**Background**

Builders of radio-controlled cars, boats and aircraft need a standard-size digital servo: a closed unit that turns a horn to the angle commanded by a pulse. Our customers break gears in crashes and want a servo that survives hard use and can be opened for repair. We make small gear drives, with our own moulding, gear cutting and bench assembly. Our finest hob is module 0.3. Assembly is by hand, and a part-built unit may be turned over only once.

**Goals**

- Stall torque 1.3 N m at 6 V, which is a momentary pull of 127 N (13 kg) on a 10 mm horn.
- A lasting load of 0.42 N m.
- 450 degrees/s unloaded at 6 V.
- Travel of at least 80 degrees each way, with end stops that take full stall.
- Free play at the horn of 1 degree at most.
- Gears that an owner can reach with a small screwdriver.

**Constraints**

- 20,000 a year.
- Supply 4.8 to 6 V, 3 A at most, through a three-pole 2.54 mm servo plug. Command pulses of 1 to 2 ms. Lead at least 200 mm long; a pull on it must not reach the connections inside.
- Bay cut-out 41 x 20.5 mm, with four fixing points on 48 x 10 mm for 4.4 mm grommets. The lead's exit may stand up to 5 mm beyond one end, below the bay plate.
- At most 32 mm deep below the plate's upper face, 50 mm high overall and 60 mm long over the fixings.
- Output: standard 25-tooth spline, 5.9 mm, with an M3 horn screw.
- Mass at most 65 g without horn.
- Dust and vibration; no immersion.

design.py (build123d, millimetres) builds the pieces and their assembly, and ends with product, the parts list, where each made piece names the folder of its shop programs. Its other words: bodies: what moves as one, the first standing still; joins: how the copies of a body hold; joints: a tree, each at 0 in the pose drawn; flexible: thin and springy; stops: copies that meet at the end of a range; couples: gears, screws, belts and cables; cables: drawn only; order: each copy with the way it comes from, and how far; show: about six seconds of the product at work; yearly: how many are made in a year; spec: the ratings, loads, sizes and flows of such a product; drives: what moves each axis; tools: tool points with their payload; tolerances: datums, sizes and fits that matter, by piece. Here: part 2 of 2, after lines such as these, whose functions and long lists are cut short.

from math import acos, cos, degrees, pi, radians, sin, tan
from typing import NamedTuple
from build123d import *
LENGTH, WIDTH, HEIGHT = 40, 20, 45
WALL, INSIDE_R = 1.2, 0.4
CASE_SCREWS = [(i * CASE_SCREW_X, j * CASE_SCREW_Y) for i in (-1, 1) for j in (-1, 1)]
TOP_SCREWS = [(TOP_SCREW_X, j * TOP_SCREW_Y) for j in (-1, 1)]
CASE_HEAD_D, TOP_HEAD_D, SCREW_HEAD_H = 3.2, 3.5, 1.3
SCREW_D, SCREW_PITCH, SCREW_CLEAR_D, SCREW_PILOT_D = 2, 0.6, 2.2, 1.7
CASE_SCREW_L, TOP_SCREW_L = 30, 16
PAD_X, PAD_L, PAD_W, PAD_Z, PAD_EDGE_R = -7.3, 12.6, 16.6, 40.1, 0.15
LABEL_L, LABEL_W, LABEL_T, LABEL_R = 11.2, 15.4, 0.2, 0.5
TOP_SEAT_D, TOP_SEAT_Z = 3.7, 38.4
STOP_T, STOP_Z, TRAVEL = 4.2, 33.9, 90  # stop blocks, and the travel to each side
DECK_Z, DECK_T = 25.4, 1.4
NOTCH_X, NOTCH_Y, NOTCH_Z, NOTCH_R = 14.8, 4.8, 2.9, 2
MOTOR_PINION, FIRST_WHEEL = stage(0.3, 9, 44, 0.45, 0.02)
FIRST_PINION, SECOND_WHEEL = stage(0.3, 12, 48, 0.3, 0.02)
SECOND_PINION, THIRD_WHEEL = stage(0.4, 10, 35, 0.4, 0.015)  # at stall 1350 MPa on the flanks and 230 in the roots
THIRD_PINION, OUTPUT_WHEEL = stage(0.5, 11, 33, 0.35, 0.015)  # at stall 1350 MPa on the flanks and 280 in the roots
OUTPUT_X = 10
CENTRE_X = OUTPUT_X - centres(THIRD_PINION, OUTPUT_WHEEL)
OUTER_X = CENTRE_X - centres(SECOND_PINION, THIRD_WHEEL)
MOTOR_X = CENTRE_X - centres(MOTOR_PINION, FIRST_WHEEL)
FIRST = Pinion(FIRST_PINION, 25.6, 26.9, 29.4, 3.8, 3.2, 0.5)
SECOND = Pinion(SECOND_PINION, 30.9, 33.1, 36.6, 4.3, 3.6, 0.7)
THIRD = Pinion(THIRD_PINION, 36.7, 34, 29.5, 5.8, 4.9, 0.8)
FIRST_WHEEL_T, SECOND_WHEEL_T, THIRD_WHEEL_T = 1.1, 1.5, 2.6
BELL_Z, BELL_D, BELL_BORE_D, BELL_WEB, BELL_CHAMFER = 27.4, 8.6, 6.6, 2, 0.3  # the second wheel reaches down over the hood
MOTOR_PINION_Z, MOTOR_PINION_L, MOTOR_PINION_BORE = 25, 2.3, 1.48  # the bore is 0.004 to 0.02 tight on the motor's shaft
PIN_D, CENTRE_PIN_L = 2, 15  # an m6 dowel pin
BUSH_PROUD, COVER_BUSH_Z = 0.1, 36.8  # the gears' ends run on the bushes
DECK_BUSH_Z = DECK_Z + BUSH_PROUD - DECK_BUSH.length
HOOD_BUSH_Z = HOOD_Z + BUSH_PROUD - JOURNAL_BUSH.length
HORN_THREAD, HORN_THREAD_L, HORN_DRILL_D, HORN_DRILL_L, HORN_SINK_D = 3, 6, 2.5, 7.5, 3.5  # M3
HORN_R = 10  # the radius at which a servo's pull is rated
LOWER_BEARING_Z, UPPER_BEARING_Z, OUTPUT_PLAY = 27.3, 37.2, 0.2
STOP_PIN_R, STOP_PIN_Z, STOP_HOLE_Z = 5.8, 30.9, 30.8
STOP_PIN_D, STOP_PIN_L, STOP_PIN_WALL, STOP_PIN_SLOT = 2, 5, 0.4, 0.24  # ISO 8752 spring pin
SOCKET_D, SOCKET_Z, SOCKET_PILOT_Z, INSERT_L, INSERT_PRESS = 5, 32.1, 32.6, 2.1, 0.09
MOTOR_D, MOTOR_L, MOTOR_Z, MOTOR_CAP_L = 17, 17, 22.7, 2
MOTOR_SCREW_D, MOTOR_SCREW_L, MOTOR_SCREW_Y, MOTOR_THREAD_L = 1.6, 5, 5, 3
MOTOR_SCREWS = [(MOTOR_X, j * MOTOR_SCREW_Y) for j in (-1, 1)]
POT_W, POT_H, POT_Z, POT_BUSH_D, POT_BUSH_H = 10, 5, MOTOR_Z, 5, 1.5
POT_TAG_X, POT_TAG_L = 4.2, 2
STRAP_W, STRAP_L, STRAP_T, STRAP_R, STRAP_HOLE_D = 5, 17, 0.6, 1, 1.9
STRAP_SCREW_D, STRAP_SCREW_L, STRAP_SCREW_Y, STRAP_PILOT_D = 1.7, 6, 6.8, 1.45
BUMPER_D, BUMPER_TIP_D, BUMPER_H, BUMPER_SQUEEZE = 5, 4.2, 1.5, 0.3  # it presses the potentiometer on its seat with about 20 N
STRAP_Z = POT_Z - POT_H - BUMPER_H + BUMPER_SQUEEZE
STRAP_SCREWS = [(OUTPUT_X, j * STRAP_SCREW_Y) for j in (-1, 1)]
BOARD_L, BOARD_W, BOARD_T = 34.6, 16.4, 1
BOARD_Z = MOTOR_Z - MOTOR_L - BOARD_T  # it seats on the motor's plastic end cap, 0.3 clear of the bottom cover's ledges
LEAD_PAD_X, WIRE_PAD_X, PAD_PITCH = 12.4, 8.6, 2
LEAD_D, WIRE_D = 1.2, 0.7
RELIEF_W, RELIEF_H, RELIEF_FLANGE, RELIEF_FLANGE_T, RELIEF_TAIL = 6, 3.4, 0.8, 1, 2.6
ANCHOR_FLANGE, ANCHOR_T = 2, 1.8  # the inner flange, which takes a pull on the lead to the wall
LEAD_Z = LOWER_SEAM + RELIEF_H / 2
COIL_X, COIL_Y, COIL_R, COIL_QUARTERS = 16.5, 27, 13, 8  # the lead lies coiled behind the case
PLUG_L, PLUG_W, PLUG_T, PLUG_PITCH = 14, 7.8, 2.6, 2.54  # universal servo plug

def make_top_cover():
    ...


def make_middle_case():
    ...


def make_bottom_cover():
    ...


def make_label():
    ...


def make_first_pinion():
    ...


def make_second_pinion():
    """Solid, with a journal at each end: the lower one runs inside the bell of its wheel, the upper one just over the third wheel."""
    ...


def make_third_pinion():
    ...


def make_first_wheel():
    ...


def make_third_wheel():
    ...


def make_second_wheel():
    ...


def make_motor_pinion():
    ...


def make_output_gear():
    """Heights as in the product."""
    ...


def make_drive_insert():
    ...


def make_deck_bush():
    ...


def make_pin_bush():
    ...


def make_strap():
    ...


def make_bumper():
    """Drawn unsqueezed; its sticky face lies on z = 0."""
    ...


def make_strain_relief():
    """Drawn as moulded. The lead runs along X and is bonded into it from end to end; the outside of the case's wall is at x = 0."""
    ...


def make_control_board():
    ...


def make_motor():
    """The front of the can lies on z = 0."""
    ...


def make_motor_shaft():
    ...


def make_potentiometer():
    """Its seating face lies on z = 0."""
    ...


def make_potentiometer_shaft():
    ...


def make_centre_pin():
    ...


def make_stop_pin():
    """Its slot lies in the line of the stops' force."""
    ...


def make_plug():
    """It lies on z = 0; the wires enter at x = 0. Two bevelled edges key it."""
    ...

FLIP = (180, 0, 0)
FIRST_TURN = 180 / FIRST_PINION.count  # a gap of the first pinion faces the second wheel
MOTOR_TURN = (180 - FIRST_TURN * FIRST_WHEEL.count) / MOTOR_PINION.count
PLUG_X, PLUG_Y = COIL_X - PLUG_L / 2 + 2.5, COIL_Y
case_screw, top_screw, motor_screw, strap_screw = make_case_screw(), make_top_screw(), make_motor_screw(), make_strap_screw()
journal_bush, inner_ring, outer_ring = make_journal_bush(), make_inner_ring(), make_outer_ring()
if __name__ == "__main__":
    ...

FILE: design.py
    assembly = Compound(children=[
        Location((0, 0, 0)) * make_middle_case(),  # Middle case-1
        Location((0, 0, 0)) * make_top_cover(),  # Top cover-1
        Location((0, 0, 0)) * make_bottom_cover(),  # Bottom cover-1
        Location((PAD_X, 0, PAD_Z - LABEL_T)) * make_label(),  # Label-1
        *[Location((x, y, NOTCH_Z), FLIP) * case_screw for x, y in CASE_SCREWS],  # Case screw
        *[Location((x, y, TOP_SEAT_Z)) * top_screw for x, y in TOP_SCREWS],  # Top screw
        Location((OUTPUT_X, 0, 0)) * make_output_gear(),  # Output gear-1
        Location((OUTPUT_X + STOP_PIN_R, 0, STOP_PIN_Z)) * make_stop_pin(),  # Stop pin-1
        Location((OUTPUT_X, 0, SOCKET_Z - INSERT_L)) * make_drive_insert(),  # Drive insert-1
        *[Location((OUTPUT_X, 0, z)) * inner_ring for z in (LOWER_BEARING_Z, UPPER_BEARING_Z)],  # Bearing inner ring
        *[Location((OUTPUT_X, 0, z)) * outer_ring for z in (LOWER_BEARING_Z, UPPER_BEARING_Z)],  # Bearing outer ring
        Location((CENTRE_X, 0, THIRD.stub_end), FLIP) * make_third_pinion(),  # Third pinion-1
        Location((CENTRE_X, 0, THIRD.step)) * make_third_wheel(),  # Third wheel-1
        Location((OUTER_X, 0, SECOND.stub_end)) * make_second_pinion(),  # Second pinion-1
        Location((OUTER_X, 0, BELL_Z)) * make_second_wheel(),  # Second wheel-1
        Location((CENTRE_X, 0, FIRST.stub_end), FIRST_TURN) * make_first_pinion(),  # First pinion-1
        Location((CENTRE_X, 0, FIRST.step - FIRST_WHEEL_T), FIRST_TURN) * make_first_wheel(),  # First wheel-1
        Location((CENTRE_X, 0, DECK_BUSH_Z)) * make_centre_pin(),  # Centre pin-1
        Location((CENTRE_X, 0, DECK_BUSH_Z)) * make_deck_bush(),  # Deck bush-1
        Location((CENTRE_X, 0, COVER_BUSH_Z)) * make_pin_bush(),  # Pin bush-1
        *[Location((OUTER_X, 0, z)) * journal_bush for z in (HOOD_BUSH_Z, COVER_BUSH_Z)],  # Journal bush
        Location((MOTOR_X, 0, MOTOR_Z)) * make_motor(),  # Motor-1
        Location((MOTOR_X, 0, MOTOR_Z)) * make_motor_shaft(),  # Motor shaft-1
        Location((MOTOR_X, 0, MOTOR_PINION_Z), MOTOR_TURN) * make_motor_pinion(),  # Motor pinion-1
        *[Location((x, y, DECK_Z)) * motor_screw for x, y in MOTOR_SCREWS],  # Motor screw
        Location((OUTPUT_X, 0, POT_Z)) * make_potentiometer(),  # Potentiometer-1
        Location((OUTPUT_X, 0, POT_Z)) * make_potentiometer_shaft(),  # Potentiometer shaft-1
        Location((OUTPUT_X, 0, STRAP_Z - STRAP_T)) * make_strap(),  # Strap-1
        Location((OUTPUT_X, 0, STRAP_Z), FLIP) * make_bumper(),  # Bumper-1
        *[Location((x, y, STRAP_Z - STRAP_T), FLIP) * strap_screw for x, y in STRAP_SCREWS],  # Strap screw
        Location((0, 0, BOARD_Z)) * make_control_board(),  # Control board-1
        Location((LENGTH / 2, 0, LEAD_Z)) * make_strain_relief(),  # Strain relief-1
        Location((PLUG_X, PLUG_Y, 0)) * make_plug(),  # Plug-1
    ])


def lead_wire(k):
    """Wire k (-1, 0, 1) of the lead: from its pad through the strain relief and round the coil to the plug."""
    y = k * LEAD_D
    r = COIL_R - y
    way = [((LEAD_PAD_X, k * PAD_PITCH, BOARD_Z + BOARD_T), (0.5, 0, 0.87)),
           ((LENGTH / 2 - WALL - ANCHOR_T - 0.3, y, LEAD_Z), (1, 0, 0)),
           ((LENGTH / 2 + RELIEF_FLANGE_T + RELIEF_TAIL + 0.3, y, LEAD_Z), (1, 0, 0)),
           ((COIL_X + r - 0.5, 6, LEAD_Z - 1), (0.05, 1, -0.2))]
    for quarter in range(COIL_QUARTERS + 2):
        a = quarter * pi / 2
        z = LEAD_D / 2 + (LEAD_D + 0.1) * (COIL_QUARTERS + 1 - quarter) / 4
        way.append(((COIL_X + r * cos(a), COIL_Y + r * sin(a), z), (-sin(a), cos(a), 0)))
    way.append(((PLUG_X, PLUG_Y + k * PLUG_PITCH, PLUG_T / 2), (1, 0, 0)))
    return [["case", list(point), list(direction)] for point, direction in way]


def sensor_wire(k):
    """From a tag of the potentiometer to its pad, in a loop that lets the board come out by 12 mm."""
    x, z, r = OUTPUT_X + POT_TAG_X, POT_Z - POT_H - POT_TAG_L, 2.5
    down, back, on = (0, 0, -1), (-1, 0, 0), (1, 0, 0)
    way = [(x, z, down), (x - r, z - r, back), (WIRE_PAD_X - 2 * r, z - r, back), (WIRE_PAD_X - 3 * r, z - 2 * r, down), (WIRE_PAD_X - 2 * r, z - 3 * r, on),
           (WIRE_PAD_X - r, z - 3 * r, on), (WIRE_PAD_X, BOARD_Z + BOARD_T, down)]
    return [["case", [x, k * PAD_PITCH, z], list(direction)] for x, z, direction in way]


def hinge(name, x, z, **more):
    return {"name": name, "type": "hinge", "on": "case", "moves": name, "at": [x, 0, z], "axis": [0, 0, 1], **more}


def copies(name, count):
    return [f"{name}-{k + 1}" for k in range(count)]


def put(names, way=0, travel=0):
    return {"put": names, "from": [0, 0, way], "travel": travel} if way else {"put": names}


def plastics_screw(length, head_d, grams):
    return {"bought": f"cross-recess pan head screw for plastics {SCREW_D} x {length}, head {head_d}", "material": "steel", "finish": "blackened steel", "grams": grams,
            "threads": [{"male": True, "d": SCREW_D, "pitch": -SCREW_PITCH, "from": [0, 0, 0], "to": [0, 0, -length]}]}


CASE = {"material": "PA6-GF30", "finish": "#36454a plastic"}
BRONZE = {"material": "phosphor bronze", "finish": "bronze"}
BRASS = {"material": "brass C360", "finish": "brass"}
HARD = {"material": "case-hardening steel 16MnCr5", "finish": "steel"}  # case-hardened to 58 HRC
MOTOR = "brushed DC motor 17 x 17, 6 V, 15600 rpm, 1.7 ohm, 10 mN m at 2.9 A"
POT = "servo potentiometer 10 mm, 5k linear over 270 degrees, D shaft 3, with locating lug"
BEARING = "ball bearing MR106, 6 x 10 x 2.5"

product = {
    "name": "Digital RC servo, standard size, metal gears",
    "yearly": 20000,
    "pieces": {
        "Top cover": {"folder": "top_cover", **CASE},
        "Middle case": {"folder": "middle_case", **CASE},
        "Bottom cover": {"folder": "bottom_cover", **CASE},
        "Label": {"folder": "label", "material": "PET", "finish": "#262b29 plastic"},
        "Output gear": {"folder": "output_gear", "material": "sintered steel", "finish": "nickel"},  # quenched and tempered to 34 HRC, 850 MPa yield
        "Third pinion": {"folder": "third_pinion", **HARD},
        "Third wheel": {"folder": "third_wheel", "material": "alloy steel 42CrMo4", "finish": "steel"},  # bar sold quenched and tempered, 900 MPa yield
        "Second pinion": {"folder": "second_pinion", **HARD},
        "Second wheel": {"folder": "second_wheel", **BRASS},
        "First pinion": {"folder": "first_pinion", **BRONZE},
        "First wheel": {"folder": "first_wheel", **BRASS},
        "Motor pinion": {"folder": "motor_pinion", **BRASS},
        "Deck bush": {"folder": "deck_bush", **BRASS},
        "Pin bush": {"folder": "pin_bush", **BRASS},
        "Journal bush": {"folder": "journal_bush", **BRONZE},
        "Drive insert": {"folder": "drive_insert", "material": "acetal (POM)", "finish": "white plastic"},
        "Strap": {"folder": "strap", "material": "galvanised steel DX51D", "finish": "zinc steel"},
        "Strain relief": {"folder": "strain_relief", "material": "rubber NBR", "finish": "black rubber"},
        "Control board": {"folder": "control_board", "material": "FR4", "finish": "green plastic"},
        "Motor": {"bought": MOTOR, "material": "steel", "finish": "zinc steel", "grams": 17,
                  "threads": [{"male": False, "d": MOTOR_SCREW_D, "pitch": 0.35, "from": [0, y, 0], "to": [0, y, -MOTOR_THREAD_L]} for _, y in MOTOR_SCREWS]},
        "Motor shaft": {"bought": MOTOR, "material": "steel", "finish": "steel", "grams": 0.3},
        "Potentiometer": {"bought": POT, "material": "PBT", "finish": "black plastic", "grams": 1.1},
        "Potentiometer shaft": {"bought": POT, "material": "PBT", "finish": "black plastic", "grams": 0.15},
        "Bearing inner ring": {"bought": BEARING, "material": "bearing steel 100Cr6", "finish": "ground steel", "grams": 0.2},
        "Bearing outer ring": {"bought": BEARING, "material": "bearing steel 100Cr6", "finish": "ground steel", "grams": 0.4},
        "Centre pin": {"bought": f"hardened dowel pin {PIN_D} m6 x {CENTRE_PIN_L}, steel", "material": "hardened steel, 60 HRC", "finish": "ground steel", "grams": 0.37},
        "Stop pin": {"bought": f"slotted spring pin ISO 8752 {STOP_PIN_D} x {STOP_PIN_L}, heavy duty, 2.82 kN", "material": "spring steel", "finish": "oiled spring steel", "grams": 0.07, "flexible": True},
        "Case screw": plastics_screw(CASE_SCREW_L, CASE_HEAD_D, 0.65),
        "Top screw": plastics_screw(TOP_SCREW_L, TOP_HEAD_D, 0.37),
        "Motor screw": {"bought": f"ISO7045 M{MOTOR_SCREW_D}x{MOTOR_SCREW_L}", "finish": "zinc steel"},
        "Strap screw": {"bought": f"TAPPING {STRAP_SCREW_D}x{STRAP_SCREW_L}", "finish": "zinc steel"},
        "Bumper": {"bought": f"FOOT {BUMPER_D}x{BUMPER_H}", "finish": "black rubber"},
        "Plug": {"bought": "servo plug for 6 V DC supply and signal, 3 pole, 2.54 mm, 3 A, with crimped contacts", "material": "PA6", "finish": "black plastic", "grams": 0.5},
    },
    "bodies": {
        "case": ["Middle case-1"],
        "output": ["Output gear-1", "Stop pin-1", "Drive insert-1", "Potentiometer shaft-1", "Bearing outer ring-1", "Bearing inner ring-2"],
        "third gear": ["Third pinion-1", "Third wheel-1"],
        "second gear": ["Second pinion-1", "Second wheel-1"],
        "first gear": ["First pinion-1", "First wheel-1"],
        "rotor": ["Motor shaft-1", "Motor pinion-1"],
    },
    "joins": [
        *[[f"{gear} pinion-1", f"{gear} wheel-1", "press"] for gear in ("First", "Second", "Third")],  # retaining compound fills the play of the stubs' flanks; it is not drawn
        ["Motor pinion-1", "Motor shaft-1", "press"],
        *[[name, "Output gear-1", "press"] for name in ("Stop pin-1", "Drive insert-1", "Bearing outer ring-1")],
        ["Potentiometer shaft-1", "Drive insert-1", "press"],
        ["Centre pin-1", "Deck bush-1", "press"],
        *[[name, "Middle case-1", "press"] for name in ("Deck bush-1", "Journal bush-1")],
        *[[name, "Top cover-1", "press"] for name in ("Pin bush-1", "Journal bush-2", "Bearing outer ring-2")],
        ["Control board-1", "Motor-1", "solder"],
        ["Bumper-1", "Strap-1", "glue"],
        ["Label-1", "Top cover-1", "glue"],
    ],
    "joints": [
        hinge("output", OUTPUT_X, UPPER_BEARING_Z, range=[-TRAVEL, TRAVEL]),
        hinge("third gear", CENTRE_X, THIRD.step),
        hinge("second gear", OUTER_X, SECOND.step),
        hinge("first gear", CENTRE_X, FIRST.step),
        hinge("rotor", MOTOR_X, MOTOR_Z),
    ],
    "stops": [{"joint": "output", "at": end, "between": ["Stop pin-1", "Top cover-1"]} for end in (-TRAVEL, TRAVEL)],
    "couples": [
        {"follows": "third gear", "drive": "output", "ratio": -OUTPUT_WHEEL.count / THIRD_PINION.count, "between": ["Third pinion-1", "Output gear-1"]},
        {"follows": "second gear", "drive": "third gear", "ratio": -THIRD_WHEEL.count / SECOND_PINION.count, "between": ["Second pinion-1", "Third wheel-1"]},
        {"follows": "first gear", "drive": "second gear", "ratio": -SECOND_WHEEL.count / FIRST_PINION.count, "between": ["First pinion-1", "Second wheel-1"]},
        {"follows": "rotor", "drive": "first gear", "ratio": -FIRST_WHEEL.count / MOTOR_PINION.count, "between": ["Motor pinion-1", "First wheel-1"]},
    ],
    # Motor, bridge, shunt and lead have 2 ohms and the brushes take 0.2 V, so 2.9 A flows at 6 V and 2.3 A at 4.8 V. The train gives 66% at a friction of 0.1, and 72% at the grease's 0.08.
    # 10 mN m x 205 x 0.66 gives 1.35 N m at stall (1.07 at 4.8 V), of which a third may last; 15600 rpm / 205 gives 456 degrees a second.
    "drives": [{"joint": "output", "by": ["Motor-1", "Motor shaft-1"], "rated": 0.42, "peak": 1.3, "speed": 450, "brake": False}],
    "tools": [{"on": "Output gear-1", "at": [OUTPUT_X + HORN_R, 0, HEIGHT], "payload_kg": 13}],
    # Supply rail: 4.8 to 6 V from the receiver, 2.9 A at most, by the lead's brown and red wires to J1; it feeds the bridge and the regulator.
    # Logic rail: 3.3 V, 10 mA, from regulator U2; it feeds controller U1 and the potentiometer.
    # Motor: bridge Q1 to Q4 (coast, forward, reverse and brake; interlocked, with a dead time, and pulsed at 4 kHz), by the motor's two tabs, soldered into the board at M1.
    # Protection: the motor's current returns through shunt R3, whose voltage goes to an analogue input of U1.
    # Potentiometer: three wires to RV1; its wiper goes to an analogue input of U1.
    # Command: pulses of 1 to 2 ms, by the lead's orange wire to an input of U1. There is no holding brake, fan, fuse or stop button.
    # U1's firmware closes the loop, stores the neutral, keeps the output off its stops, and works out the winding's heat from the current,
    # which it folds back to 1 A after two seconds of stall; it is not written here
    "cables": [
        *[{"d": LEAD_D, "finish": f"{colour} plastic", "through": lead_wire(k)} for k, colour in ((-1, "brown"), (0, "red"), (1, "orange"))],
        *[{"d": WIRE_D, "finish": f"{colour} plastic", "through": sensor_wire(k)} for k, colour in ((-1, "black"), (0, "white"), (1, "red"))],
    ],
    "order": [
        # On the bench
        {"group": "motor", "steps": [put(["Motor-1", "Motor shaft-1"]), put(["Motor pinion-1"], 1, 5)]},
        {"group": "middle", "steps": [put(["Middle case-1"]), put(["Deck bush-1", "Journal bush-1"], 1, 10), put(["Centre pin-1"], 1, 15)]},
        {"group": "first", "steps": [put(["First wheel-1"]), put(["First pinion-1"], 1, 4)]},
        {"group": "second", "steps": [put(["Second wheel-1"]), put(["Second pinion-1"], 1, 6)]},
        {"group": "third", "steps": [put(["Third wheel-1"]), put(["Third pinion-1"], -1, 4)]},
        {"group": "output", "steps": [put(["Output gear-1"]), put(["Stop pin-1"], 1, 15), put(["Drive insert-1"], -1, 6), put(["Bearing inner ring-1", "Bearing outer ring-1"], -1, 4)]},
        {"group": "top", "steps": [put(["Top cover-1"]), put(["Pin bush-1", "Journal bush-2"], -1, 12), put(["Bearing inner ring-2", "Bearing outer ring-2"], -1, 13)]},
        {"group": "strap", "steps": [put(["Strap-1"]), put(["Bumper-1"], 1, 3)]},
        # From above, the motor standing in a nest
        put(["@motor"]),
        put(["@middle"], 1, 25),
        put(copies("Motor screw", 2), 1, 18),  # they go in with thread-locker, which is not listed
        put(["@first"], 1, 14),
        put(["@second"], 1, 12),
        put(["@output"], 1, 12),  # at neutral
        put(["@third"], 1, 16),
        put(["@top"], 1, 18),  # teeth, pin and journals first get synthetic lithium grease with MoS2, NLGI 1, which is not drawn
        put(copies("Top screw", 2), 1, 24),
        put(["Label-1"], 1, 6),
        # Turned over once, and from below. Potentiometer and lead are soldered to the board beforehand, in the open.
        put(["Potentiometer-1", "Potentiometer shaft-1"], -1, 30),  # centred
        put(["@strap"], -1, 15),
        put(copies("Strap screw", 2), -1, 20),
        put(["Plug-1"], 1, 50),  # plug, lead and strain relief come as one: the lead is bonded in with cyanoacrylate (60 mm2, over 100 N)
        put(["Strain relief-1"], -1, 8),
        put(["Control board-1"], -1, 5),
        put(["Bottom cover-1"], -1, 8),
        put(copies("Case screw", 4), -1, 34),
    ],
    "show": [
        {"move": {"output": 45}, "seconds": 1},
        {"move": {"output": -45}, "seconds": 1},
        {"move": {"output": TRAVEL}, "seconds": 1.5},
        {"move": {"output": -TRAVEL}, "seconds": 1.5},
        {"move": {"output": 0}, "seconds": 1},
    ],
    "tolerances": {"Motor pinion": {"features": [{"at": [0, 0, MOTOR_PINION_L / 2], "size": "H7"}]}},
    "spec": {"grams": 55, "size": [None, None, HEIGHT], "volts": 6, "mates": [["Output gear-1", f"M{HORN_THREAD}"]],
             "loads": [{"joint": "output", "newton_metres": 1.3}, {"on": "Output gear-1", "newtons": 127, "way": [0, 1, 0], "at": [OUTPUT_X, 0, HEIGHT - 1]}]},
}
